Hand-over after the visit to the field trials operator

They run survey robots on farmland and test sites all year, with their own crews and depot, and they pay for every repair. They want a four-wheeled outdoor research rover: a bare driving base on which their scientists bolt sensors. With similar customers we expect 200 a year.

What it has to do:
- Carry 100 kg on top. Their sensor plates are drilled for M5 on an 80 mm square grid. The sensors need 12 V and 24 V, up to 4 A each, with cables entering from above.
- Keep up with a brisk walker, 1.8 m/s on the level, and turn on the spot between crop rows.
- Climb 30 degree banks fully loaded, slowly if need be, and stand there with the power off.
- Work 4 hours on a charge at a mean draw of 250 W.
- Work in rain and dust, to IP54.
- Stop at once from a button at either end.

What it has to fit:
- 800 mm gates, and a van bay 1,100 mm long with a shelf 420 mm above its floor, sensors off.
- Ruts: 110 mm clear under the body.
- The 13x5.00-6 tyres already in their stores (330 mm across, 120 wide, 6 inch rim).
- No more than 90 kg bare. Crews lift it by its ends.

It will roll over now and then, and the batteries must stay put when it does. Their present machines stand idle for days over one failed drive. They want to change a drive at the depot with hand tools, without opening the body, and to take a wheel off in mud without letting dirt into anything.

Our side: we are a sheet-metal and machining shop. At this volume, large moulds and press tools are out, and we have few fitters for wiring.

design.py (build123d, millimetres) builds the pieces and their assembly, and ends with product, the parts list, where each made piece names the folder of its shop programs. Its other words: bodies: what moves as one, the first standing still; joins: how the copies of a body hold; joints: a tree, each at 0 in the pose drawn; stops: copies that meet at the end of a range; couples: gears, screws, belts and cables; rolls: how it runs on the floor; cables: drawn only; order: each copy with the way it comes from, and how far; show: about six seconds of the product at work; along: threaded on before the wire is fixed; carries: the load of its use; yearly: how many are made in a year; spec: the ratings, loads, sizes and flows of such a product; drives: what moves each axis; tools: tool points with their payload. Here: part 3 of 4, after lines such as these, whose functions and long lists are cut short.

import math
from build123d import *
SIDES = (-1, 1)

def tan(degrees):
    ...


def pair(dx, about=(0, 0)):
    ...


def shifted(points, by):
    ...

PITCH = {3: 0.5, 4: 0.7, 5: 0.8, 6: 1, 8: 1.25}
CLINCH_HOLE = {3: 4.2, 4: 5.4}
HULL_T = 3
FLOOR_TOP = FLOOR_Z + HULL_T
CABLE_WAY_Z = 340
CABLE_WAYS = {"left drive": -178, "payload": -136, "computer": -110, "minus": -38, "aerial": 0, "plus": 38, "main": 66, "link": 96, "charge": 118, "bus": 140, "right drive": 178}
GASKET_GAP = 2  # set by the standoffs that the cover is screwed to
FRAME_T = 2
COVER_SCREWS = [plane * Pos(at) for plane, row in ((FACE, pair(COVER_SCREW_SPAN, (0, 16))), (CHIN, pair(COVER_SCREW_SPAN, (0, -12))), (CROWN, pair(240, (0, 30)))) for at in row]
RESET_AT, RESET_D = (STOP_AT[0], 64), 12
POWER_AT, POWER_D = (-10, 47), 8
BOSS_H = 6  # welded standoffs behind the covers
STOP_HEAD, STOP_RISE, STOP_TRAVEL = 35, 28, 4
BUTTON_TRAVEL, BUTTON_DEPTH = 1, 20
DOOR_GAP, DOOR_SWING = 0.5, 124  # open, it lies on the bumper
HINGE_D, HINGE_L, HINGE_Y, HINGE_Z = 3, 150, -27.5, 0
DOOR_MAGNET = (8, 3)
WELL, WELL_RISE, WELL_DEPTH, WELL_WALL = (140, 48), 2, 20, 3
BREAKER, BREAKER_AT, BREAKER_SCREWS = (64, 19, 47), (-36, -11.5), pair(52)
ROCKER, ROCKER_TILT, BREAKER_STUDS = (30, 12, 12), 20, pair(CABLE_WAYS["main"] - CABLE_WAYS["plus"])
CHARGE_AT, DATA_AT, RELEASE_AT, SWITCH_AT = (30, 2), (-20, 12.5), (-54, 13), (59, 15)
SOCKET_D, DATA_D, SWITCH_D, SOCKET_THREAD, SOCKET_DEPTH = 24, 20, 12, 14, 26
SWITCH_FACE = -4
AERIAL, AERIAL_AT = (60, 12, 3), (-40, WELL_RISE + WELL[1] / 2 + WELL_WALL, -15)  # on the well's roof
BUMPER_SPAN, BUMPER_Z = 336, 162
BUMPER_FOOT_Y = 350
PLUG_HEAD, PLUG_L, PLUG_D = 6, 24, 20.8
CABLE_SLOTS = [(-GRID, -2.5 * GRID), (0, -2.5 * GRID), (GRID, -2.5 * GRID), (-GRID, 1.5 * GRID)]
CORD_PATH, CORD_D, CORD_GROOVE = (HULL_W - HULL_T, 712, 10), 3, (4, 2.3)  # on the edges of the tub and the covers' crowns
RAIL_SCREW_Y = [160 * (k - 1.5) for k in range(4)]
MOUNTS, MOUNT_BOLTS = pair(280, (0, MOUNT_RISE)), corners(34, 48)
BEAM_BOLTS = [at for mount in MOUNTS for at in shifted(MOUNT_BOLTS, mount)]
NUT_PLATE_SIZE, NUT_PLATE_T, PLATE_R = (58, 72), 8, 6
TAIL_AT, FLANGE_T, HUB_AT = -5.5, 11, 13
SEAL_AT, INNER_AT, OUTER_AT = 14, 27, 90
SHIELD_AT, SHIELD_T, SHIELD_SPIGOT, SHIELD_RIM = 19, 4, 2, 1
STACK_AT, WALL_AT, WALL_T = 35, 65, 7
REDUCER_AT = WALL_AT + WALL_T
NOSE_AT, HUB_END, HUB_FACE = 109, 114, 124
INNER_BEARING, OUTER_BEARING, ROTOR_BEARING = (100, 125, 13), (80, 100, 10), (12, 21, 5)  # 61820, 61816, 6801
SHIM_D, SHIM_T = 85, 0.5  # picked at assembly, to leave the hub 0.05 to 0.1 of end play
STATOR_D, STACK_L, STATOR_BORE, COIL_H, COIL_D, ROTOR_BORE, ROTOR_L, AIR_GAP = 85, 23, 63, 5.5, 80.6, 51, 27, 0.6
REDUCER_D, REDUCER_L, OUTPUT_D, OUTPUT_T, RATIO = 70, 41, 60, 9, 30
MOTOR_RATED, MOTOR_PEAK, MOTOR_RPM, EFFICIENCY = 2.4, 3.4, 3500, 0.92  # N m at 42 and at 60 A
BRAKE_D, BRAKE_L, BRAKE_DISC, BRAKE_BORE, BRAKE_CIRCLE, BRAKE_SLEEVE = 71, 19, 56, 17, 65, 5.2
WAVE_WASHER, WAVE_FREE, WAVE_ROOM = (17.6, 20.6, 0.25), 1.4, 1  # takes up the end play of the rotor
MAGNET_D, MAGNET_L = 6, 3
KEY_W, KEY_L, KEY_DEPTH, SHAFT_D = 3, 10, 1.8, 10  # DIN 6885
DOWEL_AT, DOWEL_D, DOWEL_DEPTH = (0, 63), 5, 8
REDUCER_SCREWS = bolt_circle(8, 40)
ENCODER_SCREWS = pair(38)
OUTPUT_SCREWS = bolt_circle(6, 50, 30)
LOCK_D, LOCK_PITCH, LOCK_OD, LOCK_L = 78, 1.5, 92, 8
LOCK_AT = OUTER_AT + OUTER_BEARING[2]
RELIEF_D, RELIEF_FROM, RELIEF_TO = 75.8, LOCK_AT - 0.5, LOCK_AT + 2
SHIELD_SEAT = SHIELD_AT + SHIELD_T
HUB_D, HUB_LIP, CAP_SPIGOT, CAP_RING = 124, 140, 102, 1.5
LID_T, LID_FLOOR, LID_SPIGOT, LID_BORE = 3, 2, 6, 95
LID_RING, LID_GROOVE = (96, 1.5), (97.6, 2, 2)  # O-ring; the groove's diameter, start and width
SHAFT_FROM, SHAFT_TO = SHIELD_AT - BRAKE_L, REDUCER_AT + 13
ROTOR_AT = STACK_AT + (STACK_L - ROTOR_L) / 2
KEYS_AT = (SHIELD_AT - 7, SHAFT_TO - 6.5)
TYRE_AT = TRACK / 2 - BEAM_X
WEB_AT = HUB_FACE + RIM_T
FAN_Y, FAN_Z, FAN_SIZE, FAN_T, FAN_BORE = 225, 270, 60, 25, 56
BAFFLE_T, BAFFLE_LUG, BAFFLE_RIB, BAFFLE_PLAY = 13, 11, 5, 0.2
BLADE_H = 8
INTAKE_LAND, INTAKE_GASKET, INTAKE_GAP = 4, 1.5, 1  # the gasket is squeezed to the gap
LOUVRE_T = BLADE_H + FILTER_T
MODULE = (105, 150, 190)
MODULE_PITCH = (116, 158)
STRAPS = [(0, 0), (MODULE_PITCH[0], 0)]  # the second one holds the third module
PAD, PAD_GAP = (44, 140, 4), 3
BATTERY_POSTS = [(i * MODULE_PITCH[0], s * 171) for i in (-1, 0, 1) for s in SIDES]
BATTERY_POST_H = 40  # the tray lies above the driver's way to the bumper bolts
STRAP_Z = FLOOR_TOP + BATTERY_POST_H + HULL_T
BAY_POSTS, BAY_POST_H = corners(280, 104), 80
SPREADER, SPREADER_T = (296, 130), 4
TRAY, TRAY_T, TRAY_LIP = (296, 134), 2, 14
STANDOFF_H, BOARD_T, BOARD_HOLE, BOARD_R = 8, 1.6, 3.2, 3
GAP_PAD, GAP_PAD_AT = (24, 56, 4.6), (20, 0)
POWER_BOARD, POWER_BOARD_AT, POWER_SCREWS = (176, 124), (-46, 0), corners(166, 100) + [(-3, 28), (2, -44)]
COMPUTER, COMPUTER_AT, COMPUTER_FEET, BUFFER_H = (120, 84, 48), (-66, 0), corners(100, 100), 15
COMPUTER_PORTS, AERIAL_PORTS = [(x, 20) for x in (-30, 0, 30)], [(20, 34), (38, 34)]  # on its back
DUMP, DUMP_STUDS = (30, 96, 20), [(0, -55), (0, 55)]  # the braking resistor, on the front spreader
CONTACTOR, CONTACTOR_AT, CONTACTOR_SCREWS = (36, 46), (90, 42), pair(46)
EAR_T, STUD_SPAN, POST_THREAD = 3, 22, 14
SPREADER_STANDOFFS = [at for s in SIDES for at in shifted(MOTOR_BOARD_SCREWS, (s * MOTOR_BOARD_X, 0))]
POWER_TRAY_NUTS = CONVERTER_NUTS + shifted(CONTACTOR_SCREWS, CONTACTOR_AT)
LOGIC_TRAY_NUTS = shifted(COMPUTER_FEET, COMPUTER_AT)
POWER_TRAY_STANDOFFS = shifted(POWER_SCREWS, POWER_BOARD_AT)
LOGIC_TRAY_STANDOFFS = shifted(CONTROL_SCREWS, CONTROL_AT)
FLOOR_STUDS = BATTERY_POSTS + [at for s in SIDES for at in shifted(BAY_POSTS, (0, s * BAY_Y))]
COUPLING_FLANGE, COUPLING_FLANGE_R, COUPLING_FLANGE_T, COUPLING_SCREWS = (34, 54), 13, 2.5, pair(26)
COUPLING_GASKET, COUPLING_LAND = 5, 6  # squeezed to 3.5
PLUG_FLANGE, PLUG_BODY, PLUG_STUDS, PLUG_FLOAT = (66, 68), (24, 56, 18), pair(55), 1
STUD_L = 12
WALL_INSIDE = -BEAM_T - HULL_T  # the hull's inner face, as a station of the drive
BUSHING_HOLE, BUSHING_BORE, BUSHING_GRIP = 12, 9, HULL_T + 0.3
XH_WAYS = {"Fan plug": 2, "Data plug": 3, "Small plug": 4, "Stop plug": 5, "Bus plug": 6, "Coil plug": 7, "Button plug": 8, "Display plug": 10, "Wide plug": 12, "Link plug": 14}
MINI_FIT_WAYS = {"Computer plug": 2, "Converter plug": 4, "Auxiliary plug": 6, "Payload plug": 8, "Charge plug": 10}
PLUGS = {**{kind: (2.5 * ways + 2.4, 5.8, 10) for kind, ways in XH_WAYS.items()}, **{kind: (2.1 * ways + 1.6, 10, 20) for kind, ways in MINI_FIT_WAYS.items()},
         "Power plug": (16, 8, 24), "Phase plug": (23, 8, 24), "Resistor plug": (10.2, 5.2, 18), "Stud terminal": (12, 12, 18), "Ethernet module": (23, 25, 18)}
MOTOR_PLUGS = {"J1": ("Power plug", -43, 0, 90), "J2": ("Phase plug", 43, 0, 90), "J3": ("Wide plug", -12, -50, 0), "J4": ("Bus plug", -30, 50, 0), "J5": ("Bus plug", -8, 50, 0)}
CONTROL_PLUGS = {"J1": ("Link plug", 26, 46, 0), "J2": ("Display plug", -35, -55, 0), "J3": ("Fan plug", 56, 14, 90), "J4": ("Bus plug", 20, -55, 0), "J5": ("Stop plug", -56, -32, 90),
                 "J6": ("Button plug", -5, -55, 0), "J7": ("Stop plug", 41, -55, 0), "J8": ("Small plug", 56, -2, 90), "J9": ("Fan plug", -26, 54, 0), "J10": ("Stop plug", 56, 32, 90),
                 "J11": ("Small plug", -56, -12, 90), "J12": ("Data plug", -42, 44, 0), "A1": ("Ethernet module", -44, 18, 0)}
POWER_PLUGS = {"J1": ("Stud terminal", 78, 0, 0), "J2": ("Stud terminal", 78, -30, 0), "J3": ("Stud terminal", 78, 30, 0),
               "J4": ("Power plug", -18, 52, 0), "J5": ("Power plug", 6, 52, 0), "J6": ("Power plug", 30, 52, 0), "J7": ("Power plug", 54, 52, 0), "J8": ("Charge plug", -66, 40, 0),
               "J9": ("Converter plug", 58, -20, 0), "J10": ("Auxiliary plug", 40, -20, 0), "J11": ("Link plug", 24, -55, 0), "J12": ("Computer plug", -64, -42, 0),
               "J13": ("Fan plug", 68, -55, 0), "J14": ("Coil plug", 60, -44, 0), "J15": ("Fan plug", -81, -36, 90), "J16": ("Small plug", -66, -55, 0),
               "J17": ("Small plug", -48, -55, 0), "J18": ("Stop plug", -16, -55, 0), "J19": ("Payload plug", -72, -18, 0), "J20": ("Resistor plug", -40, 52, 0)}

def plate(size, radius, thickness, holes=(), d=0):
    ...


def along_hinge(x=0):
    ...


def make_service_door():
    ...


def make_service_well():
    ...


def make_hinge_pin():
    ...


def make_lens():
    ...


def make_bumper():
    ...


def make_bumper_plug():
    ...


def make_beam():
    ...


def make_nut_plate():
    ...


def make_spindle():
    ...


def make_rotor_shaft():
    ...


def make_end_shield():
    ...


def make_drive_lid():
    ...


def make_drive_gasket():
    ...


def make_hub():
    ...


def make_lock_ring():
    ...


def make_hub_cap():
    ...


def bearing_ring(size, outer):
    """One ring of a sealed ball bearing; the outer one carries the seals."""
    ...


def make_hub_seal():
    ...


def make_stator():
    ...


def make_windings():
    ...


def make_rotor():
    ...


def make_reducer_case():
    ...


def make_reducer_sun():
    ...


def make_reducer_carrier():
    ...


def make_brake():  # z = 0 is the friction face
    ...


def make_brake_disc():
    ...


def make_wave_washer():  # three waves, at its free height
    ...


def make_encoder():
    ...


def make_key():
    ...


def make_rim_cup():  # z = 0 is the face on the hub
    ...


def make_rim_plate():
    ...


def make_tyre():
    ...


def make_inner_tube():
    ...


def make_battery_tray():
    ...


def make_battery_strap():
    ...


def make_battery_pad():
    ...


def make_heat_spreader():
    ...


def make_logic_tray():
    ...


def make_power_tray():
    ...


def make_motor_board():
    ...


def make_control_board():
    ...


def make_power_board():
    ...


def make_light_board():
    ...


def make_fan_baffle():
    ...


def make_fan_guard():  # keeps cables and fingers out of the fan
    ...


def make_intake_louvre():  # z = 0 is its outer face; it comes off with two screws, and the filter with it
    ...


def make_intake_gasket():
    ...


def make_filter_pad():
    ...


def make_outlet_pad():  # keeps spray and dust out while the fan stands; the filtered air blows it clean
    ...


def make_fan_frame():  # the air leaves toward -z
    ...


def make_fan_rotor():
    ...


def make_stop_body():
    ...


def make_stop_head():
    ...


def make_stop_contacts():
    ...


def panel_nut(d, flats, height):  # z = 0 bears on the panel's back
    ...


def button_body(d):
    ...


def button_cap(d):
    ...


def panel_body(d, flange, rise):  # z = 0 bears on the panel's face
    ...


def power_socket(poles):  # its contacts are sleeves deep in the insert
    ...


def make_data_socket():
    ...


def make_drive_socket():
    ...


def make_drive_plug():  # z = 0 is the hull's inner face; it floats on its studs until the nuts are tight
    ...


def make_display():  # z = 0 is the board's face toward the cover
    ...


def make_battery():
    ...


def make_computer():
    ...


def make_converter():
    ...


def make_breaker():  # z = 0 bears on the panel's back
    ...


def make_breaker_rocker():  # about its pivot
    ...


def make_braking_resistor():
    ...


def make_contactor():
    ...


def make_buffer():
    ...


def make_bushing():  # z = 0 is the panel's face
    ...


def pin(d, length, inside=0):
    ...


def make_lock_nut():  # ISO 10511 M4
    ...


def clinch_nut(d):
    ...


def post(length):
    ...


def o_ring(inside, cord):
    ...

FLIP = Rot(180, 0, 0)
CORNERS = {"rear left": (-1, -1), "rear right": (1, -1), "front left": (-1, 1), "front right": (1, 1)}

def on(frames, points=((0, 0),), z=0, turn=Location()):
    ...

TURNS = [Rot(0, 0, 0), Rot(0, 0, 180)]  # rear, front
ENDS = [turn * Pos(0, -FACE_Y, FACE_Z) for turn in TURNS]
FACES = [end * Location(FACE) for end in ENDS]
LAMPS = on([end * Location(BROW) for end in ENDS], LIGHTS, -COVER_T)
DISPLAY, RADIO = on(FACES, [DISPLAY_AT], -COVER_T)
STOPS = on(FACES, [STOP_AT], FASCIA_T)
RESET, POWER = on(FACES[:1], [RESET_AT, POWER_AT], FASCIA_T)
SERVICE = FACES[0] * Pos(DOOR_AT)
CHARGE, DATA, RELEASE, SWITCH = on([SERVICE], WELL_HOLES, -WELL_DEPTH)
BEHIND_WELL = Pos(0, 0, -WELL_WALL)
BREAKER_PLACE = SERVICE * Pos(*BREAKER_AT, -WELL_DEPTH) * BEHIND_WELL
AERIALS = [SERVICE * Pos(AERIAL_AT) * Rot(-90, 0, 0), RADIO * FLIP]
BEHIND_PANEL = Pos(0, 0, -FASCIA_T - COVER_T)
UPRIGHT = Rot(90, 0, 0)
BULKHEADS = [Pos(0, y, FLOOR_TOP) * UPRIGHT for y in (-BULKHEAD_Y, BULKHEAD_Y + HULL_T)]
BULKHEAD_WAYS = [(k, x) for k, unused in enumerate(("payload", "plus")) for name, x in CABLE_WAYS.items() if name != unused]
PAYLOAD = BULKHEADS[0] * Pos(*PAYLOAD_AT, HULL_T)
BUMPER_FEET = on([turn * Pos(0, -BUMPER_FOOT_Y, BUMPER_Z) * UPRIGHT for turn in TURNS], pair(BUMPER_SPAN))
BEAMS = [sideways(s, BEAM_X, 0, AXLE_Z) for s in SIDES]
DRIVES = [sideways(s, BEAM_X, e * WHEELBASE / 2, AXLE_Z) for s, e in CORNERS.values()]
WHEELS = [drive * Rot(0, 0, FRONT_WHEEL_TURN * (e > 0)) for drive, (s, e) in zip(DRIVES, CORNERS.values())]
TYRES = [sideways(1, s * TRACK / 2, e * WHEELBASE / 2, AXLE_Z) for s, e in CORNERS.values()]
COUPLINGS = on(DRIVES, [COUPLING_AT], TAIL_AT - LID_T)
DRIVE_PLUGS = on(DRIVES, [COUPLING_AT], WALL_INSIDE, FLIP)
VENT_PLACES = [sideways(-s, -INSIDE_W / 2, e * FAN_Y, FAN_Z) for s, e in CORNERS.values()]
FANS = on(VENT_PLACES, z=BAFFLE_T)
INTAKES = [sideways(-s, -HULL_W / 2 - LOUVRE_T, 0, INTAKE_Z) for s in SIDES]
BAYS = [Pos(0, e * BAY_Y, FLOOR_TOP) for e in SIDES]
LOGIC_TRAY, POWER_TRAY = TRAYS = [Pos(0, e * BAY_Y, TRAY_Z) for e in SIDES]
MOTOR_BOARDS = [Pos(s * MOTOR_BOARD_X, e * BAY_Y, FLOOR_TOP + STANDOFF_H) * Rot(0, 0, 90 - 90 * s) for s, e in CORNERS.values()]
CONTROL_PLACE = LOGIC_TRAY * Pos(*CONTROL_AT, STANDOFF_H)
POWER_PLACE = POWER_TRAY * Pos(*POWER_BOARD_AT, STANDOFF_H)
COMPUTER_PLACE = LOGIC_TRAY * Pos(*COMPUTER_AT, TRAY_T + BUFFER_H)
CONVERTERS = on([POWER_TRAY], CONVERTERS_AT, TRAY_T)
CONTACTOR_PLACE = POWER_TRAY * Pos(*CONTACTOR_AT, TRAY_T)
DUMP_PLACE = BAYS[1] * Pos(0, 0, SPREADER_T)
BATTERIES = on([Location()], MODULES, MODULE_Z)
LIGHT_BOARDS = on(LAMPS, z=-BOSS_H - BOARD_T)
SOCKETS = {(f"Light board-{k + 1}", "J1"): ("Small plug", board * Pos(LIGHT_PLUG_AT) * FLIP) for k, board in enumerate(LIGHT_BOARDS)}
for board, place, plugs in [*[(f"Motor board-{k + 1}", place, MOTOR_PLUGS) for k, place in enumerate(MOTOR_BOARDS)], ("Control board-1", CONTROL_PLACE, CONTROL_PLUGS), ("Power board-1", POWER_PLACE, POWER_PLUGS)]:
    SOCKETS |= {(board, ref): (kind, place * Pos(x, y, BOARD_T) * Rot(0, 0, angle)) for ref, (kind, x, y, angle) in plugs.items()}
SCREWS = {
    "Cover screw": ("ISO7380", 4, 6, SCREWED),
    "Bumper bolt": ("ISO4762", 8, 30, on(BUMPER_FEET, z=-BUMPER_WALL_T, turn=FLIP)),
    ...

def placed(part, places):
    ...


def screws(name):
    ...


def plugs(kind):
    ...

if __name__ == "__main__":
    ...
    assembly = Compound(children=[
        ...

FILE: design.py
        *placed(plate(AERIAL[:2], 2, AERIAL[2]), AERIALS),  # Aerial
        DISPLAY * Pos(0, 0, -BOSS_H) * make_display(),  # Display-1
        *screws("Display screw"),  # Display screw
        *placed(make_lens(), LAMPS[:2]),  # Rear lens
        *placed(make_lens(), LAMPS[2:]),  # Front lens
        *placed(make_light_board(), LIGHT_BOARDS),  # Light board
        *screws("Light screw"),  # Light screw
        *placed(make_stop_body(), STOPS),  # Stop button
        *placed(make_stop_head(), STOPS),  # Stop head
        *placed(panel_nut(22, 26, 6), [stop * BEHIND_PANEL for stop in STOPS]),  # Stop nut
        *placed(make_stop_contacts(), STOPS),  # Stop contacts
        RESET * button_body(RESET_D),  # Reset button-1
        RESET * button_cap(RESET_D),  # Reset cap-1
        RESET * BEHIND_PANEL * panel_nut(RESET_D, 14, 3),  # Reset nut-1
        POWER * button_body(POWER_D),  # Power button-1
        POWER * button_cap(POWER_D),  # Power cap-1
        POWER * BEHIND_PANEL * panel_nut(POWER_D, 10, 3),  # Power nut-1
        SERVICE * make_service_well(),  # Service well-1
        *screws("Well screw"),  # Well screw
        SERVICE * make_service_door(),  # Service door-1
        SERVICE * Location(along_hinge()) * make_hinge_pin(),  # Hinge pin-1
        SERVICE * Pos(*SWITCH_AT, SWITCH_FACE) * pin(*DOOR_MAGNET),  # Door magnet-1
        SWITCH * panel_body(SWITCH_D, 16, WELL_DEPTH + SWITCH_FACE),  # Door switch-1
        SWITCH * BEHIND_WELL * panel_nut(SWITCH_D, 14, 3),  # Door switch nut-1
        CHARGE * power_socket(3),  # Charge socket-1
        CHARGE * BEHIND_WELL * panel_nut(SOCKET_D, 30, 5),  # Charge nut-1
        DATA * make_data_socket(),  # Data socket-1
        DATA * BEHIND_WELL * panel_nut(DATA_D, 24, 4),  # Data nut-1
        RELEASE * button_body(RESET_D),  # Release button-1
        RELEASE * button_cap(RESET_D),  # Release cap-1
        RELEASE * BEHIND_WELL * panel_nut(RESET_D, 14, 3),  # Release nut-1
        BREAKER_PLACE * make_breaker(),  # Breaker-1
        BREAKER_PLACE * Rot(0, -ROCKER_TILT / 2, 0) * make_breaker_rocker(),  # Breaker rocker-1
        *screws("Breaker screw"),  # Breaker screw
        *placed(make_bumper(), [turn * Pos(0, -BUMPER_FOOT_Y - PLUG_HEAD, BUMPER_Z) for turn in TURNS]),  # Bumper
        *placed(make_bumper_plug(), BUMPER_FEET),  # Bumper plug
        *screws("Bumper bolt"),  # Bumper bolt

        *placed(make_beam(), BEAMS),  # Beam
        *placed(make_nut_plate(), on(BEAMS, MOUNTS, WALL_INSIDE - NUT_PLATE_T)),  # Nut plate
        *screws("Beam bolt"),  # Beam bolt
        *placed(make_spindle(), DRIVES),  # Spindle
        *placed(pin(DOWEL_D, 2 * DOWEL_DEPTH), on(DRIVES, [DOWEL_AT], DOWEL_DEPTH, FLIP)),  # Dowel
        *screws("Flange screw"),  # Flange screw
        *placed(make_reducer_case(), on(DRIVES, z=REDUCER_AT)),  # Reducer case
        *placed(make_reducer_sun(), on(DRIVES, z=REDUCER_AT)),  # Reducer sun
        *placed(make_reducer_carrier(), on(WHEELS, z=REDUCER_AT)),  # Reducer carrier
        *screws("Reducer screw"),  # Reducer screw
        *placed(make_stator(), on(DRIVES, z=STACK_AT)),  # Stator
        *placed(make_windings(), on(DRIVES, z=STACK_AT)),  # Windings
        *placed(make_rotor(), on(DRIVES, z=ROTOR_AT)),  # Rotor
        *placed(make_rotor_shaft(), DRIVES),  # Rotor shaft
        *placed(make_key(), [drive * Location(Plane((0, SHAFT_D / 2 - KEY_DEPTH, z), (0, 0, 1), (0, 1, 0))) for drive in DRIVES for z in KEYS_AT]),  # Key
        *placed(bearing_ring(ROTOR_BEARING, False), [drive * Pos(0, 0, z) for drive in DRIVES for z in (SHIELD_SEAT, WALL_AT)]),  # Rotor bearing inner
        *placed(bearing_ring(ROTOR_BEARING, True), [drive * Pos(0, 0, z) for drive in DRIVES for z in (SHIELD_SEAT, WALL_AT)]),  # Rotor bearing outer
        *placed(make_wave_washer(), on(DRIVES, z=SHIELD_SEAT - WAVE_FREE / 2)),  # Wave washer
        *placed(make_end_shield(), on(DRIVES, z=SHIELD_AT)),  # End shield
        *screws("Shield screw"),  # Shield screw
        *placed(make_brake(), on(DRIVES, z=SHIELD_AT)),  # Brake
        *placed(make_brake_disc(), on(DRIVES, z=SHIELD_AT)),  # Brake disc
        *screws("Brake screw"),  # Brake screw

        *placed(pin(MAGNET_D, MAGNET_L), on(DRIVES, z=SHAFT_FROM)),  # Encoder magnet
        *placed(make_encoder(), on(DRIVES, z=SHAFT_FROM)),  # Encoder
        *screws("Encoder screw"),  # Encoder screw
        *placed(make_drive_lid(), on(DRIVES, z=TAIL_AT)),  # Drive lid
        *placed(o_ring(LID_GROOVE[0], LID_RING[1]), on(DRIVES, z=TAIL_AT + LID_GROOVE[1] + LID_GROOVE[2] / 2)),  # Lid O-ring
        *placed(clinch_nut(3), on(COUPLINGS, COUPLING_SCREWS, LID_FLOOR)),  # Socket nut
        *placed(make_drive_socket(), COUPLINGS),  # Drive socket
        *screws("Socket screw"),  # Socket screw
        *placed(make_drive_gasket(), on(COUPLINGS, z=-COUPLING_GASKET)),  # Drive gasket
        *screws("Lid screw"),  # Lid screw
        *placed(make_hub(), WHEELS),  # Hub
        *placed(make_hub_seal(), on(WHEELS, z=SEAL_AT)),  # Hub seal
        *placed(bearing_ring(INNER_BEARING, False), on(DRIVES, z=INNER_AT)),  # Large bearing inner
        *placed(bearing_ring(INNER_BEARING, True), on(DRIVES, z=INNER_AT)),  # Large bearing outer
        *placed(pin(SHIM_D, SHIM_T, OUTER_BEARING[0]), on(DRIVES, z=OUTER_AT - SHIM_T)),  # Shim
        *placed(bearing_ring(OUTER_BEARING, False), on(DRIVES, z=OUTER_AT)),  # Small bearing inner
        *placed(bearing_ring(OUTER_BEARING, True), on(DRIVES, z=OUTER_AT)),  # Small bearing outer
        *placed(make_lock_ring(), on(DRIVES, z=LOCK_AT)),  # Lock ring
        *placed(make_hub_cap(), on(WHEELS, z=HUB_END)),  # Hub cap
        *placed(o_ring(CAP_SPIGOT, CAP_RING), on(WHEELS, z=HUB_END - 1)),  # Cap O-ring
        *screws("Cap screw"),  # Cap screw
        *screws("Output screw"),  # Output screw
        *placed(make_rim_cup(), on(WHEELS, z=HUB_FACE)),  # Rim cup
        *placed(make_rim_plate(), on(WHEELS, z=WEB_AT)),  # Rim plate
        *placed(make_tyre(), TYRES),  # Tyre
        *placed(make_inner_tube(), on(WHEELS, z=TYRE_AT)),  # Inner tube
        *screws("Rim screw"),  # Rim screw
        *screws("Wheel bolt"),  # Wheel bolt

        *placed(make_drive_plug(), DRIVE_PLUGS),  # Drive plug
        *placed(make_lock_nut(), on(DRIVE_PLUGS, PLUG_STUDS, EAR_T) + on([DUMP_PLACE], DUMP_STUDS, EAR_T)),  # Stud nut
        PAYLOAD * power_socket(4),  # Payload socket-1
        PAYLOAD * Pos(0, 0, -HULL_T) * panel_nut(SOCKET_D, 30, 5),  # Payload nut-1
        *placed(make_bushing(), [BULKHEADS[k] * Pos(x, CABLE_WAY_Z - FLOOR_TOP, HULL_T) for k, x in BULKHEAD_WAYS]),  # Bushing
        *placed(make_fan_baffle(), VENT_PLACES),  # Fan baffle
        *placed(make_outlet_pad(), on(VENT_PLACES, z=BLADE_H)),  # Outlet pad
        *placed(make_fan_frame(), FANS),  # Fan frame
        *placed(make_fan_rotor(), FANS),  # Fan rotor
        *placed(make_fan_guard(), on(FANS, z=FAN_T)),  # Fan guard
        *screws("Fan screw"),  # Fan screw
        *placed(make_intake_louvre(), INTAKES),  # Intake louvre
        *placed(make_filter_pad(), on(INTAKES, z=BLADE_H)),  # Filter pad
        *placed(make_intake_gasket(), on(INTAKES, z=LOUVRE_T - INTAKE_GAP)),  # Intake gasket
        *screws("Louvre screw"),  # Louvre screw

        *placed(make_heat_spreader(), BAYS),  # Heat spreader
        *placed(pin(CLINCH_HOLE[3], STANDOFF_H, 3), on(BAYS, SPREADER_STANDOFFS) + on([LOGIC_TRAY], LOGIC_TRAY_STANDOFFS) + on([POWER_TRAY], POWER_TRAY_STANDOFFS)),  # Board standoff
        *placed(plate(GAP_PAD[:2], 1, GAP_PAD[2]), on(MOTOR_BOARDS, [GAP_PAD_AT], SPREADER_T - STANDOFF_H)),  # Gap pad
        *placed(make_motor_board(), MOTOR_BOARDS),  # Motor board
        DUMP_PLACE * make_braking_resistor(),  # Braking resistor-1
        *placed(post(BAY_POST_H), on(BAYS, BAY_POSTS, SPREADER_T)),  # Bay post
        LOGIC_TRAY * make_logic_tray(),  # Logic tray-1
        POWER_TRAY * make_power_tray(),  # Power tray-1
        *placed(clinch_nut(4), on([LOGIC_TRAY], LOGIC_TRAY_NUTS, turn=FLIP) + on([POWER_TRAY], POWER_TRAY_NUTS, turn=FLIP)),  # Tray nut
        CONTROL_PLACE * make_control_board(),  # Control board-1
        POWER_PLACE * make_power_board(),  # Power board-1
        *screws("Board screw"),  # Board screw
        *placed(make_buffer(), on([LOGIC_TRAY], LOGIC_TRAY_NUTS, TRAY_T)),  # Computer mount
        COMPUTER_PLACE * make_computer(),  # Computer-1
        *screws("Computer screw"),  # Computer screw
        CONVERTERS[0] * make_converter(),  # Logic converter-1
        CONVERTERS[1] * make_converter(),  # Payload converter-1
        CONTACTOR_PLACE * make_contactor(),  # Contactor-1
        *screws("Gear screw"),  # Gear screw
        *screws("Tray screw"),  # Tray screw
        *plugs("Fan plug"),  # Fan plug
        *plugs("Data plug"),  # Data plug
        *plugs("Small plug"),  # Small plug
        *plugs("Stop plug"),  # Stop plug
        *plugs("Bus plug"),  # Bus plug
        *plugs("Coil plug"),  # Coil plug
        *plugs("Button plug"),  # Button plug
        *plugs("Display plug"),  # Display plug
        *plugs("Wide plug"),  # Wide plug
        *plugs("Link plug"),  # Link plug
        *plugs("Computer plug"),  # Computer plug
        *plugs("Converter plug"),  # Converter plug
        *plugs("Auxiliary plug"),  # Auxiliary plug
        *plugs("Payload plug"),  # Payload plug
        *plugs("Charge plug"),  # Charge plug
        *plugs("Power plug"),  # Power plug
        *plugs("Phase plug"),  # Phase plug
        *plugs("Resistor plug"),  # Resistor plug
        *plugs("Stud terminal"),  # Stud terminal
        *plugs("Ethernet module"),  # Ethernet module

        *placed(post(BATTERY_POST_H), on([Location()], BATTERY_POSTS, FLOOR_TOP)),  # Battery post
        Pos(0, 0, FLOOR_TOP + BATTERY_POST_H) * make_battery_tray(),  # Battery tray-1
        *placed(make_battery_pad(), on(BATTERIES, pair(MODULE[0] / 2), -PAD_GAP) + on(BATTERIES, z=MODULE[2] + PAD_GAP - PAD[2])),  # Battery pad
        *placed(make_battery(), BATTERIES),  # Battery
        *placed(make_battery_strap(), on([Location()], STRAPS, STRAP_Z)),  # Battery strap
        *screws("Strap screw"),  # Strap screw
    ])


# ---------------------------------------------------------------- product

def copies(name, count=1, k=0):
    """The k-th lot of so many copies."""
    return [f"{name}-{count * k + i + 1}" for i in range(count)]


def made(folder, material, finish, **more):
    return {"folder": folder, "material": material, "finish": finish, **more}


def bought(name, material, finish, grams, *threads, **more):
    return {"bought": name, "material": material, "finish": finish, "grams": grams, **({"threads": list(threads)} if threads else {}), **more}


def thread(male, d, start, end, at=(0, 0), pitch=None):
    return {"male": male, "d": d, "pitch": pitch or PITCH[d], "from": [*at, start], "to": [*at, end]}


def tapped_holes(d, points, start, end):
    return [thread(False, d, start, end, at) for at in points]


def xyz(vector):
    return [round(v, 3) + 0.0 for v in vector]


def spot(frame, x=0, y=0, z=0):
    return xyz((frame * Pos(x, y, z)).position)


def aim(frame, x=0, y=0, z=1):
    return xyz((frame * Pos(x, y, z)).position - frame.position)


SHEET, BAR, STRONG, STEEL, SHAFT = "aluminium 5052-H32", "aluminium 6061-T6", "aluminium 7075-T6", "mild steel S235", "steel C45"
STAINLESS = "stainless steel 303"  # not magnetic, so that the rotor shaft neither shorts the encoder's magnet nor leads the brake's field to it
BLACK, YELLOW, DARK = "#1b1b1c paint", "#f0a80a paint", "#2b2b2d paint"
ANODISED = "#1b1b1c anodised"  # no paint settles under the wheel bolts
MOTOR = f"frameless brushless motor {STATOR_D} x {STACK_L}, bore {ROTOR_BORE}, wound for 25.6 V, {MOTOR_RPM} rpm, {MOTOR_RATED} N m at 42 A, {MOTOR_PEAK} N m at 60 A, Hall sensors"
REDUCER = f"planetary reducer 70 mm, two stages, {RATIO}:1, floating flange output, 70 N m rated, 110 N m peak"
BRAKE = f"slim spring-applied brake 3.2 N m, 24 V 16 W to release and 2 W to hold, bore 10, {BRAKE_D} x {BRAKE_L}"
FAN = "axial fan 60 x 60 x 25, closed corners, 12 V 1.8 W, 38 m3/h"
STOP = "emergency stop button 22 mm, 35 mm head, twist release, 2 NC, IP65"
RESET_BUTTON = "panel push button 12 mm, momentary, 2 A, lit 12 V, IP67"
POWER_BUTTON = "panel push button 8 mm, momentary, 1 A, IP67"
RELEASE_BUTTON = "panel push button 12 mm, momentary, 5 A, IP67"
MAIN_BREAKER = "hydraulic-magnetic circuit breaker 100 A, 80 V, sealed rocker"
DOOR_SWITCH = "magnetic door switch M12, two reed contacts, with a holding pole, IP67"
DATA_PORT = "Ethernet panel coupler RJ45, M20, IP67"
PAYLOAD_PORT = "panel socket 24 mm, 4 sleeve contacts, 30 V 20 A"
COUPLING = "blind-mate panel connector, 3 poles of 60 A and 12 of 3 A, IP67"
CHARGE_PORT = "charge socket 24 mm, 2 sleeve contacts and a pilot, 30 V 20 A, IP67"
TYRE = "pneumatic tyre 13x5.00-6, chevron tread, with inner tube and TR87C valve, 330 x 120, 135 kg"
LARGE_BEARING = "thin section bearing 61820-2RS C3, 100 x 125 x 13, radial, 18.3 kN"
SMALL_BEARING = "thin section bearing 61816-2RS C3, 80 x 100 x 10, radial, 15 kN"

pieces = {
    "Hull tub": made("hull_tub", SHEET, BLACK),
    "Bulkhead": made("bulkhead", SHEET, BLACK),
    "Bumper wall": made("bumper_wall", SHEET, BLACK),
    "End frame": made("end_frame", SHEET, BLACK),
    "Rail": made("rail", BAR, BLACK),
    "Deck": made("deck", BAR, DARK),
    "Cable seal": made("cable_seal", "rubber", "black rubber"),
    "Rear cover": made("rear_cover", SHEET, YELLOW),
    "Front cover": made("front_cover", SHEET, YELLOW),
    "Cover gasket": made("cover_gasket", "foam", "black rubber"),
    "Rear fascia": made("rear_fascia", "PC", "#151516 plastic"),
    "Front fascia": made("front_fascia", "PC", "#151516 plastic"),
    "Display window": made("display_window", "acrylic", "clear"),
    "Radio window": made("display_window", "acrylic", "#151516 plastic"),
    "Service door": made("service_door", "PA12", "#151516 plastic"),
    "Service well": made("service_well", "PA12", "#151516 plastic"),
    "Hinge pin": made("hinge_pin", STAINLESS, "stainless steel"),
    "Rear lens": made("lens", "acrylic", "#ff2a1e plastic"),
    "Front lens": made("lens", "acrylic", "white plastic"),
    "Bumper": made("bumper", STEEL, BLACK),
    "Bumper plug": made("bumper_plug", STEEL, BLACK),
    "Beam": made("beam", BAR, BLACK),
    "Nut plate": made("nut_plate", STEEL, "zinc steel"),
    "Spindle": made("spindle", BAR, BLACK, threads=[thread(True, LOCK_D, NOSE_AT, RELIEF_TO, pitch=LOCK_PITCH)]),
    "Lock ring": made("lock_ring", BAR, "aluminium", threads=[thread(False, LOCK_D, LOCK_L, 0, pitch=LOCK_PITCH)]),
    "Rotor shaft": made("rotor_shaft", STAINLESS, "stainless steel"),
    "End shield": made("end_shield", SHAFT, "zinc steel"),
    "Drive lid": made("drive_lid", BAR, BLACK),
    "Drive gasket": made("drive_gasket", "foam", "black rubber"),
    "Hub": made("hub", BAR, BLACK),
    "Hub cap": made("hub_cap", STRONG, ANODISED),
    "Rim cup": made("rim_cup", SHEET, ANODISED),
    "Rim plate": made("rim_plate", BAR, ANODISED),
    "Fan baffle": made("fan_baffle", "ASA", "black plastic"),
    "Fan guard": made("fan_guard", SHEET, "aluminium"),
    "Intake louvre": made("intake_louvre", "PA12", "black plastic"),
    "Intake gasket": made("intake_gasket", "foam", "black rubber"),
    "Filter pad": made("filter_pad", "foam", "dark grey plastic"),
    "Outlet pad": made("outlet_pad", "foam", "dark grey plastic"),
    "Heat spreader": made("heat_spreader", SHEET, "aluminium"),
    "Logic tray": made("logic_tray", SHEET, "aluminium"),
    "Power tray": made("power_tray", SHEET, "aluminium"),
    "Battery tray": made("battery_tray", SHEET, "aluminium"),
    "Battery strap": made("battery_strap", SHEET, "aluminium"),
    "Battery pad": made("battery_pad", "foam", "black rubber"),
    "Motor board": made("motor_board", "FR4", "green"),
    "Control board": made("control_board", "FR4", "green"),
    "Power board": made("power_board", "FR4", "green"),
    "Light board": made("light_board", "FR4", "white"),

    "Stator": bought(MOTOR, "laminated silicon steel, with the copper in its slots", "steel", 410),
    "Windings": bought(MOTOR, "copper, potted", "copper", 110),
    "Rotor": bought(MOTOR, "steel ring with neodymium magnets", "nickel", 190),
    "Reducer case": bought(REDUCER, "hardened steel", "blackened steel", 400, *tapped_holes(5, REDUCER_SCREWS, 0, 7)),
    "Reducer sun": bought(REDUCER, "hardened steel", "steel", 25),
    "Reducer carrier": bought(REDUCER, "hardened steel", "steel", 470, *tapped_holes(5, OUTPUT_SCREWS, REDUCER_L, REDUCER_L - OUTPUT_T + 1)),
    "Brake": bought(BRAKE, "steel with a copper coil", "zinc steel", 360, *tapped_holes(3, ENCODER_SCREWS, -BRAKE_L, 7 - BRAKE_L)),
    "Brake disc": bought(BRAKE, "steel hub, disc with linings", "black plastic", 35),
    "Encoder": bought("magnetic encoder, 1024 pulses, 5 V", "PBT", "black plastic", 12),
    "Wave washer": bought("wave washer {} x {} x {}, three waves, for a 21 mm bearing".format(*WAVE_WASHER), "spring steel", "blackened steel", 0.2, flexible=True),
    "Encoder magnet": bought(f"neodymium disc magnet {MAGNET_D} x {MAGNET_L}, magnetised across its diameter", "neodymium", "nickel", 0.6),
    "Rotor bearing inner": {"bought": "BEARING 6801"},
    "Rotor bearing outer": {"bought": "BEARING 6801"},
    "Large bearing inner": bought(LARGE_BEARING, "bearing steel", "steel", 127),
    "Large bearing outer": bought(LARGE_BEARING, "bearing steel", "steel", 180),
    "Small bearing inner": bought(SMALL_BEARING, "bearing steel", "steel", 63),
    "Small bearing outer": bought(SMALL_BEARING, "bearing steel", "steel", 92),
    "Shim": bought(f"shim ring {OUTER_BEARING[0]} x {SHIM_D} x {SHIM_T}, from a set in steps of 0.05", "spring steel", "steel", 2.5),
    "Hub seal": bought("rotary shaft seal 110 x 130 x 12, type AS, nbr", "rubber", "black rubber", 100),
    "Lid O-ring": bought(f"O-ring {LID_RING[0]} x {LID_RING[1]}, nbr", "rubber", "black rubber", 1.2),
    "Cap O-ring": bought(f"O-ring {CAP_SPIGOT} x {CAP_RING}, nbr", "rubber", "black rubber", 0.7),
    "Key": bought(f"parallel key DIN 6885 A {KEY_W} x {KEY_W} x {KEY_L}", "steel C45", "steel", 0.7),
    "Dowel": {"bought": f"ISO2338 {DOWEL_D}x{2 * DOWEL_DEPTH}"},
    "Tyre": bought(TYRE, "rubber", "#2a2825 rubber", 2600),
    "Inner tube": bought(TYRE, "butyl rubber", "black rubber", 300, flexible=True),
    "Deck cord": bought(f"sealing cord {CORD_D} mm, EPDM, vulcanised into a ring", "rubber", "black rubber", 18),

    "Battery": bought("LiFePO4 battery module 25.6 V 20 Ah, 60 A, with protection circuit, charge gauge on CAN, fuse, thermistor and terminal boots", "ABS case", "#23395d plastic", 6250),
    "Computer": bought("fanless computer, 12 V 35 W, Ethernet, CAN and Wi-Fi", "aluminium", "#3c3f44 paint", 750),
    "Aerial": bought("self-adhesive Wi-Fi antenna, 2.4 and 5 GHz, with coaxial lead", "ABS", "black plastic", 4),
    "Computer mount": bought("rubber buffer mount 15 x 15 M4, stud 8 mm and tapped hole", "rubber", "black rubber", 7, thread(True, 4, 0, -8), thread(False, 4, BUFFER_H, BUFFER_H - 6)),
    "Logic converter": bought("DC converter 18-36 V to 12 V, 10 A, sealed, with remote switch input", "aluminium", "aluminium", 130),
    "Payload converter": bought("DC converter 18-36 V to 24 V, 5 A, sealed, with remote switch input", "aluminium", "aluminium", 130),
    "Breaker": bought(MAIN_BREAKER, "PBT", "black plastic", 105, *tapped_holes(3, BREAKER_SCREWS, 0, -7)),
    "Breaker rocker": bought(MAIN_BREAKER, "PBT", "red plastic", 4),
    "Braking resistor": bought("aluminium-clad braking resistor 1.2 ohm 200 W, with thermal cut-out", "aluminium", "aluminium", 150),
    "Contactor": bought("DC contactor 100 A, coil 12 V 4 W, with mirror contact", "PBT", "black plastic", 190),
    "Display": bought("graphic display module 77 x 45, 5 V 0.5 W, with its plug", "glass on FR4", "#77736a plastic", 55),
    "Stop button": bought(STOP, "PA6", "#c9c5bd plastic", 14, thread(True, 22, -0.5, -13, pitch=1.5)),
    "Stop head": bought(STOP, "PA6", "#d0201a plastic", 12),
    "Stop nut": bought(STOP, "PA6", "grey plastic", 4, thread(False, 22, 0, -6, pitch=1.5)),
    "Stop contacts": bought(STOP, "PA6", "grey plastic", 28),
    "Reset button": bought(RESET_BUTTON, "stainless steel", "stainless steel", 9, thread(True, RESET_D, 0, -12, pitch=0.75)),
    "Reset cap": bought(RESET_BUTTON, "PC", "#a9dcec plastic", 0.3),
    "Reset nut": bought(RESET_BUTTON, "brass", "nickel", 1.5, thread(False, RESET_D, 0, -3, pitch=0.75)),
    "Power button": bought(POWER_BUTTON, "stainless steel", "stainless steel", 4, thread(True, POWER_D, 0, -12, pitch=0.75)),
    "Power cap": bought(POWER_BUTTON, "stainless steel", "blackened steel", 0.5),
    "Power nut": bought(POWER_BUTTON, "brass", "nickel", 1, thread(False, POWER_D, 0, -3, pitch=0.75)),
    "Release button": bought(RELEASE_BUTTON, "stainless steel", "stainless steel", 9, thread(True, RESET_D, 0, -12, pitch=0.75)),
    "Release cap": bought(RELEASE_BUTTON, "PC", "yellow plastic", 0.3),
    "Release nut": bought(RELEASE_BUTTON, "brass", "nickel", 1.5, thread(False, RESET_D, 0, -3, pitch=0.75)),
    "Door magnet": {"bought": "MAGNET {}x{}".format(*DOOR_MAGNET)},
    "Door switch": bought(DOOR_SWITCH, "PBT", "black plastic", 10, thread(True, SWITCH_D, 0, -SOCKET_THREAD, pitch=1)),
    "Door switch nut": bought(DOOR_SWITCH, "PBT", "black plastic", 0.3, thread(False, SWITCH_D, 0, -3, pitch=1)),
    **{f"{name} socket": bought(port, "PA6", "black plastic", grams, thread(True, d, 0, -SOCKET_THREAD, pitch=1.5))
       for name, port, d, grams in (("Charge", CHARGE_PORT, SOCKET_D, 22), ("Payload", PAYLOAD_PORT, SOCKET_D, 22), ("Data", DATA_PORT, DATA_D, 14))},
    **{f"{name} nut": bought(port, "PA6", "black plastic", grams, thread(False, d, 0, -height, pitch=1.5))
       for name, port, d, height, grams in (("Charge", CHARGE_PORT, SOCKET_D, 5, 2), ("Payload", PAYLOAD_PORT, SOCKET_D, 5, 2), ("Data", DATA_PORT, DATA_D, 4, 1))},
    "Drive socket": bought(f"pin half of a {COUPLING}", "PBT", "black plastic", 32),
    "Drive plug": bought(f"sleeve half of a {COUPLING}", "PBT", "black plastic", 48),
    "Fan frame": bought(FAN, "PBT", "black plastic", 38),
    "Fan rotor": bought(FAN, "PBT", "dark grey plastic", 26),
    "Gap pad": bought("self-adhesive thermal gap pad 56 x 24, 3 W/mK", "silicone", "#6f8fb0 rubber", 16),
    **{kind: bought(f"JST XH header and keyed plug, {ways} ways, 3 A", "PA6", "white plastic", round(0.2 * ways + 0.2, 1)) for kind, ways in XH_WAYS.items()},
    **{kind: bought(f"Mini-Fit Plus header and keyed plug, {ways} ways, 13 A", "PA6", "white plastic", 0.75 * ways) for kind, ways in MINI_FIT_WAYS.items()},
    "Power plug": bought("XT60 socket and keyed plug, 2 ways, 60 A", "PA6", "yellow plastic", 7),
    "Phase plug": bought("MR60 socket and keyed plug, 3 ways, 60 A", "PA6", "yellow plastic", 9),
    "Resistor plug": bought("XT30 socket and keyed plug, 2 ways, 30 A", "PA6", "yellow plastic", 2),
    "Stud terminal": bought("M5 board terminal with ring lug and boot, 120 A", "brass", "red plastic", 12),
    "Ethernet module": bought("Ethernet module WIZ850io, 3.3 V, with its RJ45 plug", "FR4", "nickel", 12),
    "Bushing": bought(f"split snap bushing for a {BUSHING_HOLE} mm hole, bore {BUSHING_BORE}, {HULL_T} mm panel", "PA6", "black plastic", 0.4, flexible=True),

    "Frame standoff": {"bought": f"STANDOFF M4x{FRAME_T + GASKET_GAP}"},
    "Fan standoff": {"bought": f"STANDOFF M4x{HULL_T + BAFFLE_T}"},
    "Short stud": {"bought": f"STUD M4x{STUD_L}"},
    "Stud nut": {"bought": "ISO10511 M4"},
    "Socket nut": {"bought": "CLINCH M3"},
    "Louvre nut": {"bought": "CLINCH M4"},
    "Tray nut": {"bought": "CLINCH M4"},
    "Floor stud": {"bought": "STUD M5x15"},
    "Board standoff": {"bought": f"STANDOFF M3x{STANDOFF_H}"},
    "Cover boss": bought(f"weld standoff ISO 13918 IT M3, 5 x {BOSS_H}", "aluminium", "aluminium", 0.2, thread(False, 3, 0, BOSS_H)),
    **{name: bought(f"hexagon standoff M5 x {length}, tapped both ends", "aluminium", "aluminium", round(0.14 * length), thread(False, 5, 0, POST_THREAD), thread(False, 5, length, length - POST_THREAD))
       for name, length in (("Bay post", BAY_POST_H), ("Battery post", BATTERY_POST_H))},
    **{name: {"bought": f"{standard} M{d}x{length}"} for name, (standard, d, length, places) in SCREWS.items()},
}
pieces["Cover screw"]["finish"] = "stainless steel"
for name in ("Deck screw", "Blanking screw", "Breaker screw", "Louvre screw", "Beam bolt", "Flange screw", "Lid screw", "Cap screw", "Output screw", "Rim screw", "Wheel bolt"):
    pieces[name] |= {"material": "steel 10.9", "finish": DARK}  # what gets wet has a black zinc-flake coat

ABOVE, BELOW = [0, 0, 1], [0, 0, -1]
bodies, joins, joints, couples, drives = {"chassis": []}, [], [], [], []


def join(kind, parts, host):
    joins.extend([part, host, kind] for part in parts)


def bedded(parts, host):
    join("glue", parts, host)  # sealant in a joint that screws carry and that can be opened again


def put(parts, way, travel):
    return {"put": parts, "from": way, "travel": travel}


def group(name, first, *steps):
    return {"group": name, "steps": [{"put": first}, *steps]}


def screwed(name, count=None, k=0):
    """Steps that drive the k-th lot of these screws home, each along its own axis."""
    length, places = SCREWS[name][2:]
    count = count or len(places)
    ways = {}
    for copy, place in zip(copies(name, count, k), places[count * k:]):
        ways.setdefault(tuple(aim(place)), []).append(copy)
    return [put(lot, list(way), length + 2) for way, lot in ways.items()]


def pushed(name, fixed, moving, frame, travel):
    """The button of a bought switch, which the switch's own spring and latch hold."""
    bodies[name] = [moving]
    joints.append({"name": name, "type": "slide", "on": "chassis", "moves": name, "at": spot(frame), "axis": aim(frame, z=-1), "range": [0, travel], "holds_by": [fixed, moving]})


# Studs and standoffs are pressed into the bare sheet; the hull is then welded, the bulkheads from the end bays, and coated
order = [{"put": ["Hull tub-1"]}, put(copies("Floor stud", len(FLOOR_STUDS)), BELOW, 20),
         *[put(copies("Short stud", 2, k) + copies("Fan standoff", 4, k), aim(drive), 20) for k, drive in enumerate(DRIVES)],
         *[put(copies("Louvre nut", 2, n), aim(intake), 5) for n, intake in enumerate(INTAKES)], put(copies("Bulkhead", 2) + copies("Bumper wall", 2), ABOVE, 240)]
join("press", copies("Floor stud", len(FLOOR_STUDS)) + copies("Short stud", 8) + copies("Fan standoff", 16) + copies("Louvre nut", 4), "Hull tub-1")
join("weld", copies("Bulkhead", 2) + copies("Bumper wall", 2) + copies("End frame", 2), "Hull tub-1")
for e, end in enumerate(ENDS):
    standoffs = copies("Frame standoff", len(COVER_SCREWS), e)
    join("press", standoffs, f"End frame-{e + 1}")
    order += [group(f"end frame {e + 1}", [f"End frame-{e + 1}"], *[put([one], aim(end * at, z=-1), 6) for one, at in zip(standoffs, COVER_SCREWS)]),
              put([f"@end frame {e + 1}"], aim(FACES[e]), 120)]
bedded(copies("Rail", 2) + copies("Nut plate", 4) + copies("Beam", 2), "Hull tub-1")
for k, s in enumerate(SIDES):
    order += [put([f"Rail-{k + 1}"], [s, 0, 0], 20), *screwed("Rail screw", len(RAIL_SCREW_Y), k)]
order += [put([f"Bushing-{n + 1}" for n, (k, x) in enumerate(BULKHEAD_WAYS) if k == e], [0, -1, 0], 10) for e in range(2)]
joins += [[f"Bushing-{n + 1}", f"Bulkhead-{k + 1}", "snap"] for n, (k, x) in enumerate(BULKHEAD_WAYS)]


def with_plugs(board, way):
    """A board with its sockets soldered in."""
    mine = [PLUG_COPIES[key] for key in SOCKETS if key[0] == board]
    join("solder", mine, board)
    return group(board.lower(), [board], put(mine, way, 10))


PLUG_COPIES = {key: f"{kind}-{n + 1}" for kind in PLUGS for n, key in enumerate(key for key in SOCKETS if SOCKETS[key][0] == kind)}

# The service well gets its door and all that it holds before it goes into the rear cover
out, back = aim(SERVICE), aim(SERVICE, z=-1)
order += [group("door", ["Service door-1"], put(["Door magnet-1"], back, 5)),
          group("well", ["Service well-1"], put(["Door switch-1", "Charge socket-1", "Data socket-1", "Release button-1", "Release cap-1"], out, 50),
                put(["Door switch nut-1", "Charge nut-1", "Data nut-1", "Release nut-1"], back, 25), put(["Breaker-1", "Breaker rocker-1"], back, 15), *screwed("Breaker screw"),
                put(["Aerial-1"], aim(AERIALS[0]), 1), put(["@door"], out, 10), put(["Hinge pin-1"], aim(SERVICE, 1, 0, 0), HINGE_L + 10))]
join("glue", ["Door magnet-1"], "Service door-1")
join("glue", ["Aerial-1", "Hinge pin-1"], "Service well-1")
bedded(["Service well-1"], "Rear cover-1")
pushed("release button", "Release button-1", "Release cap-1", RELEASE, BUTTON_TRAVEL)
bodies |= {"service door": ["Service door-1", "Door magnet-1"], "breaker": ["Breaker rocker-1"]}
joints += [{"name": "service door", "type": "hinge", "on": "chassis", "moves": "service door", "at": spot(SERVICE, 0, HINGE_Y, HINGE_Z), "axis": aim(SERVICE, 1, 0, 0), "range": [0, DOOR_SWING],
            "holds_by": ["Door magnet-1", "Door switch-1"]},
           {"name": "breaker", "type": "hinge", "on": "chassis", "moves": "breaker", "at": spot(BREAKER_PLACE), "axis": aim(BREAKER_PLACE, 0, 1, 0), "range": [0, ROCKER_TILT],
            "holds_by": ["Breaker-1", "Breaker rocker-1"]}]

# Each cover is fitted out on the bench and screwed on; the bumper's legs then pass its chin
for e, name in enumerate(("Rear", "Front")):
    cover, film, out, back = f"{name} cover-1", f"{name} fascia-1", aim(FACES[e]), aim(FACES[e], z=-1)
    behind_brow = aim(LAMPS[2 * e], z=-1)
    stop = lambda part: [f"Stop {part}-{e + 1}"]
    join("weld", copies("Cover boss", 4, e), cover)
    join("glue", [film, f"Cover gasket-{e + 1}", *copies(f"{name} lens", 2)], cover)
    order += [with_plugs(board, behind_brow) for board in copies("Light board", 2, e)]
    face_bosses = [] if e else [put(copies("Cover boss", 8, 1), back, 10)]
    steps = [put(copies("Cover boss", 4, e), behind_brow, 10), *face_bosses, put([film], out, 5), put([f"Cover gasket-{e + 1}"], back, 100), put(copies(f"{name} lens", 2), behind_brow, 12),
             *[put([f"@{board.lower()}"], behind_brow, 12) for board in copies("Light board", 2, e)], *screwed("Light screw", 4, e),
             put(stop("button") + stop("head"), out, 20), put(stop("nut"), back, 15), put(stop("contacts"), back, 10)]
    pushed(f"{name.lower()} stop", *stop("button"), *stop("head"), STOPS[e], STOP_TRAVEL)
    if e == 0:
        join("weld", copies("Cover boss", 8, 1), cover)
        join("glue", ["Display window-1"], film)
        steps += [put(["Display window-1"], back, 10), put(["Display-1"], back, 10), *screwed("Display screw"), put(["@well"], back, 15), *screwed("Well screw")]
        for button, frame in (("Reset", RESET), ("Power", POWER)):
            steps += [put([f"{button} button-1", f"{button} cap-1"], out, 25), put([f"{button} nut-1"], back, 20)]
            pushed(f"{button.lower()} button", f"{button} button-1", f"{button} cap-1", frame, BUTTON_TRAVEL)
    else:
        join("glue", ["Radio window-1"], film)
        join("glue", ["Aerial-2"], "Radio window-1")
        steps += [put(["Radio window-1"], back, 10), put(["Aerial-2"], back, 10)]
    join("weld", copies("Bumper plug", 2, e), f"Bumper-{e + 1}")
    order += [group(f"{name.lower()} cover", [cover], *steps), put([f"@{name.lower()} cover"], out, 120), *screwed("Cover screw", len(COVER_SCREWS), e),
              group(f"{name.lower()} bumper", [f"Bumper-{e + 1}"], put(copies("Bumper plug", 2, e), back, 25)), put([f"@{name.lower()} bumper"], out, 90),
              {"put": copies("Bumper bolt", 2, e), "path": [[0, -50 * out[1], 0], [0, 0, 240]]}]

# The beams go on; each wheel drive is built and tried on the bench, and bolted on from outside; its plug and the fan go on inside
for n, s in enumerate(SIDES):
    order += [put(copies("Nut plate", 2, n), [-s, 0, 0], 10), put([f"Beam-{n + 1}"], [s, 0, 0], 10), *screwed("Beam bolt", len(BEAM_BOLTS), n),
              group(f"intake {n + 1}", [f"Intake louvre-{n + 1}"], put([f"Filter pad-{n + 1}", f"Intake gasket-{n + 1}"], [-s, 0, 0], 10)),
              put([f"@intake {n + 1}"], [s, 0, 0], 10), *screwed("Louvre screw", 2, n)]
    join("press", [f"Filter pad-{n + 1}"], f"Intake louvre-{n + 1}")
    join("glue", [f"Intake gasket-{n + 1}"], f"Intake louvre-{n + 1}")
for k, (corner, drive) in enumerate(zip(CORNERS, DRIVES)):
    out, inward = aim(drive), aim(drive, z=-1)
    one = lambda *names: [f"{name}-{k + 1}" for name in names]
    bearing = lambda n: [f"Rotor bearing {ring}-{2 * k + n}" for ring in ("inner", "outer")]
    order += [group(f"{corner} rotor", one("Rotor shaft"), put(one("Rotor"), out, 45), put(bearing(1), inward, 32), put(bearing(2), out, 22),
                    put(copies("Key", 2, k), ABOVE, 5), put(one("Encoder magnet"), inward, 5)),
              group(f"{corner} lid", one("Drive lid"), put(copies("Socket nut", 2, k), out, 10), put(one("Lid O-ring"), out, 8), put(one("Drive socket"), inward, 10), *screwed("Socket screw", 2, k),
                    put(one("Drive gasket"), inward, 15)),
              group(f"{corner} hub", one("Hub"), put(one("Large bearing inner", "Large bearing outer"), inward, 30), put(one("Small bearing inner", "Small bearing outer"), out, 26),
                    put(one("Hub seal"), inward, 15)),
              group(f"{corner} cap", one("Hub cap"), put(one("Cap O-ring"), inward, 5)),
              group(f"{corner} drive", one("Spindle"), put(one("Dowel"), inward, 22), put(one("Reducer case", "Reducer sun", "Reducer carrier"), out, 40), *screwed("Reducer screw", len(REDUCER_SCREWS), k),
                    put(one("Stator", "Windings"), inward, 72), put([f"@{corner} rotor"], inward, 95), put(one("Wave washer"), inward, 40),
                    put(one("End shield"), inward, 42), *screwed("Shield screw", 4, k),
                    put(one("Brake", "Brake disc"), inward, 32), *screwed("Brake screw", 3, k), put(one("Encoder"), inward, 12), *screwed("Encoder screw", 2, k),
                    put([f"@{corner} lid"], inward, 10), *screwed("Lid screw", 4, k), put(one("Shim"), out, 26), put([f"@{corner} hub"], out, 105),
                    put(one("Lock ring"), out, 16), put([f"@{corner} cap"], out, 8), *screwed("Cap screw", 6, k), *screwed("Output screw", 6, k)),
              put([f"@{corner} drive"], out, 25), *screwed("Flange screw", 6, k), {"put": one("Drive plug"), "path": [[30 * way for way in inward], [0, 0, 240]]}, put(copies("Stud nut", 2, k), inward, 10),
              group(f"{corner} baffle", one("Fan baffle"), put(one("Outlet pad"), inward, 10)), put([f"@{corner} baffle"], inward, 15),
              put(one("Fan frame", "Fan rotor"), inward, 15), put(one("Fan guard"), inward, 10), *screwed("Fan screw", 4, k)]
    join("press", one("Dowel"), *one("Spindle"))
    join("press", one("Outlet pad"), *one("Fan baffle"))
    join("glue", one("Stator", "Large bearing inner"), *one("Spindle"))  # the bearing with a retaining compound that a puller frees
    join("glue", one("Rotor", "Encoder magnet"), *one("Rotor shaft"))
    join("press", [bearing(1)[0], bearing(2)[0], *copies("Key", 2, k)], *one("Rotor shaft"))
    join("press", one("Large bearing outer", "Small bearing outer", "Hub seal"), *one("Hub"))
    join("glue", one("Large bearing outer", "Small bearing outer"), *one("Hub"))  # retaining compound in the press fit, which holds the rings when the warm hub lets go of them
    join("press", copies("Socket nut", 2, k), *one("Drive lid"))
    join("glue", one("Drive gasket"), *one("Drive lid"))
    join("press", one("Tyre"), *one("Rim cup"))  # 1.4 bar of air presses the beads on the flanges
    bedded(one("Hub cap"), *one("Reducer carrier"))
    bedded(one("Fan baffle"), "Hull tub-1")

    wheel, rotor, fan = f"{corner} wheel", f"{corner} rotor", f"{corner} fan"
    bodies[wheel] = one("Hub", "Hub seal", "Large bearing outer", "Small bearing outer", "Hub cap", "Cap O-ring", "Reducer carrier", "Rim cup", "Rim plate", "Tyre", "Inner tube")
    bodies[wheel] += [copy for name in ("Cap screw", "Output screw", "Rim screw", "Wheel bolt") for copy in copies(name, 6, k)]
    bodies[rotor] = one("Rotor shaft", "Rotor", "Reducer sun", "Brake disc", "Encoder magnet") + copies("Key", 2, k) + copies("Rotor bearing inner", 2, k)
    bodies[fan] = one("Fan rotor")
    joints += [{"name": name, "type": "hinge", "on": "chassis", "moves": name, "at": at, "axis": [-1, 0, 0]}
               for name, at in ((wheel, spot(TYRES[k])), (rotor, spot(drive, z=STACK_AT)), (fan, spot(FANS[k])))]
    couples.append({"follows": rotor, "drive": wheel, "ratio": RATIO, "between": one("Reducer sun", "Reducer carrier"), "unit": True})
    drives.append({"joint": wheel, "by": one("Stator", "Rotor"), "rated": int(MOTOR_RATED * RATIO * EFFICIENCY), "peak": int(MOTOR_PEAK * RATIO * EFFICIENCY),
                   "speed": int(6 * MOTOR_RPM / RATIO), "brake": True})

# The electronics go in from above: motor boards on their spreaders, then the trays over them
order += [with_plugs(board, ABOVE) for board in (*copies("Motor board", 4), "Control board-1", "Power board-1")]

for e in range(2):
    join("press", copies("Board standoff", 8, e), f"Heat spreader-{e + 1}")
    join("glue", copies("Gap pad", 2, e), f"Heat spreader-{e + 1}")
    resistor = [put(copies("Short stud", 2, 4), BELOW, 15), put(["Braking resistor-1"], ABOVE, 10), put(copies("Stud nut", 2, 4), ABOVE, 10)] if e else []
    order += [group(f"spreader {e + 1}", [f"Heat spreader-{e + 1}"], put(copies("Board standoff", 8, e), BELOW, 10), *resistor, put(copies("Gap pad", 2, e), ABOVE, 10),
                    *[put([f"@{board.lower()}"], ABOVE, 10) for board in copies("Motor board", 2, e)], *screwed("Board screw", 8, e)),
              put([f"@spreader {e + 1}"], ABOVE, 240), put(copies("Bay post", 4, e), ABOVE, 15)]
join("press", copies("Short stud", 2, 4), "Heat spreader-2")
LOGIC_NUTS = copies("Tray nut", len(LOGIC_TRAY_NUTS))
POWER_NUTS = copies("Tray nut", len(LOGIC_TRAY_NUTS + POWER_TRAY_NUTS))[len(LOGIC_NUTS):]
POWER_STANDOFFS, POWER_BOARD_SCREWS = (copies(name, 20 + len(POWER_SCREWS))[20:] for name in ("Board standoff", "Board screw"))
join("press", LOGIC_NUTS + copies("Board standoff", 4, 4), "Logic tray-1")
join("press", POWER_NUTS + POWER_STANDOFFS, "Power tray-1")
order += [group("logic tray", ["Logic tray-1"], put(LOGIC_NUTS + copies("Board standoff", 4, 4), BELOW, 10), put(["@control board-1"], ABOVE, 10), *screwed("Board screw", 4, 4),
                put(copies("Computer mount", 4), ABOVE, 10), put(["Computer-1"], ABOVE, 10), *screwed("Computer screw")),
          group("power tray", ["Power tray-1"], put(POWER_NUTS + POWER_STANDOFFS, BELOW, 10), put(["@power board-1"], ABOVE, 10), put(POWER_BOARD_SCREWS, ABOVE, 8),
                put(["Logic converter-1", "Payload converter-1", "Contactor-1"], ABOVE, 50), *screwed("Gear screw")),
          put(["@logic tray"], ABOVE, 160), put(["@power tray"], ABOVE, 160)]

# Batteries, deck and wheels
join("glue", copies("Battery pad", 6), "Hull tub-1")
join("glue", copies("Battery pad", 2, 3), "Battery strap-1")
join("glue", ["Battery pad-9"], "Battery strap-2")
join("press", copies("Cable seal", len(CABLE_SLOTS)), "Deck-1")
join("glue", ["Deck cord-1"], "Deck-1")
order += [put(copies("Battery pad", 6), ABOVE, 10), put(copies("Battery post", len(BATTERY_POSTS)), ABOVE, 15), put(["Battery tray-1"], ABOVE, 200), *screwed("Tray screw"),
          put(["Payload socket-1"], aim(PAYLOAD), 30), put(["Payload nut-1"], aim(PAYLOAD, z=-1), 25),
          put(copies("Battery", 3), ABOVE, 230), group("strap 1", ["Battery strap-1"], put(copies("Battery pad", 2, 3), BELOW, 10)), put(["@strap 1"], ABOVE, 200),
          group("strap 2", ["Battery strap-2"], put(["Battery pad-9"], BELOW, 10)), put(["@strap 2"], ABOVE, 200), *screwed("Strap screw"),
          group("deck", ["Deck-1"], put(["Deck cord-1"], BELOW, 5), put(copies("Cable seal", len(CABLE_SLOTS)), ABOVE, 15), *screwed("Blanking screw")),
          put(["@deck"], ABOVE, 20), *screwed("Deck screw")]
for k, (corner, drive) in enumerate(zip(CORNERS, DRIVES)):
    order += [group(f"{corner} wheel", [f"Rim cup-{k + 1}"], put([f"Tyre-{k + 1}", f"Inner tube-{k + 1}"], aim(drive), 120), put([f"Rim plate-{k + 1}"], aim(drive), 15), *screwed("Rim screw", 6, k)),
              put([f"@{corner} wheel"], aim(drive), 120), *screwed("Wheel bolt", 6, k)]


def cable(d, *corners, finish="black rubber"):
    """A cable in straight runs between these corners, bent at a little over three diameters."""
    points = [Vector(p) for p in corners]
    ways = [(b - a).normalized() for a, b in zip(points, points[1:])]
    through = [(points[0], ways[0])]
    for corner, a, b in zip(points[1:], ways, ways[1:]):
        reach = 3.2 * d * tan(a.get_angle(b) / 2)
        through += [(corner - a * reach, a), (corner + b * reach, b)]
    through.append((points[-1], ways[-1]))
    return {"d": d, "finish": finish, "through": [["chassis", xyz(at), xyz(way)] for at, way in through]}


def mouth(board, ref):
    kind, place = SOCKETS[board, ref]
    return place * Pos(0, 0, PLUGS[kind][2])


def up_from(end, z):
    """A cable's end and its first corner, plumb above it."""
    x, y, _ = at = spot(end)
    return at, (x, y, z)


def down_to(end, z):
    return up_from(end, z)[::-1]


def into(end, length):
    return spot(end, z=length), spot(end)


def arch(d, start, end, z, *between, **finish):
    return cable(d, *up_from(start, z), *[(x, y, z) for x, y in between], *down_to(end, z), **finish)


def along_hull(way, start, end):
    """Through one or both bulkheads."""
    return [(CABLE_WAYS[way], y, CABLE_WAY_Z) for y in (start, end)]


def to_third(d, pole, *way, **finish):
    """A lead from the second module to the third, which dips between the modules and the front bulkhead; its way down as (y, z)."""
    return cable(d, *[(CABLE_WAYS[pole], y, z) for y, z in way], *[(CABLE_WAYS[pole] + MODULE_PITCH[0], y, z) for y, z in way[::-1]], **finish)


CONTROL = {ref: mouth("Control board-1", ref) for ref in CONTROL_PLUGS}
SUPPLY = {ref: mouth("Power board-1", ref) for ref in POWER_PLUGS}
DRIVER = [{ref: mouth(board, ref) for ref in MOTOR_PLUGS} for board in copies("Motor board", 4)]
LAMP_PLUGS = [mouth(board, "J1") for board in copies("Light board", 4)]
FAN_LEADS = [fan * Pos(0, FAN_SIZE / 2, FAN_T / 2) for fan in FANS]
STOP_LEADS = [stop * Pos(-5, 18, -40) for stop in STOPS]
BREAKER_IN, BREAKER_OUT = on([BREAKER_PLACE], shifted(BREAKER_STUDS, (0, 5)), -BREAKER[2] - 6)
CONTACTOR_IN, CONTACTOR_OUT = on([CONTACTOR_PLACE], pair(STUD_SPAN), CONTACTOR[1] + 10)
PORTS = [COMPUTER_PLACE * Pos(x, -COMPUTER[1] / 2 - 6, z) * UPRIGHT for x, z in COMPUTER_PORTS]
COAX_PORTS = [COMPUTER_PLACE * Pos(x, -COMPUTER[1] / 2 - 10, z) * UPRIGHT for x, z in AERIAL_PORTS]
SOCKET_BACK, BUTTON_BACK = (Pos(0, 0, -depth) * FLIP for depth in (SOCKET_DEPTH, BUTTON_DEPTH))
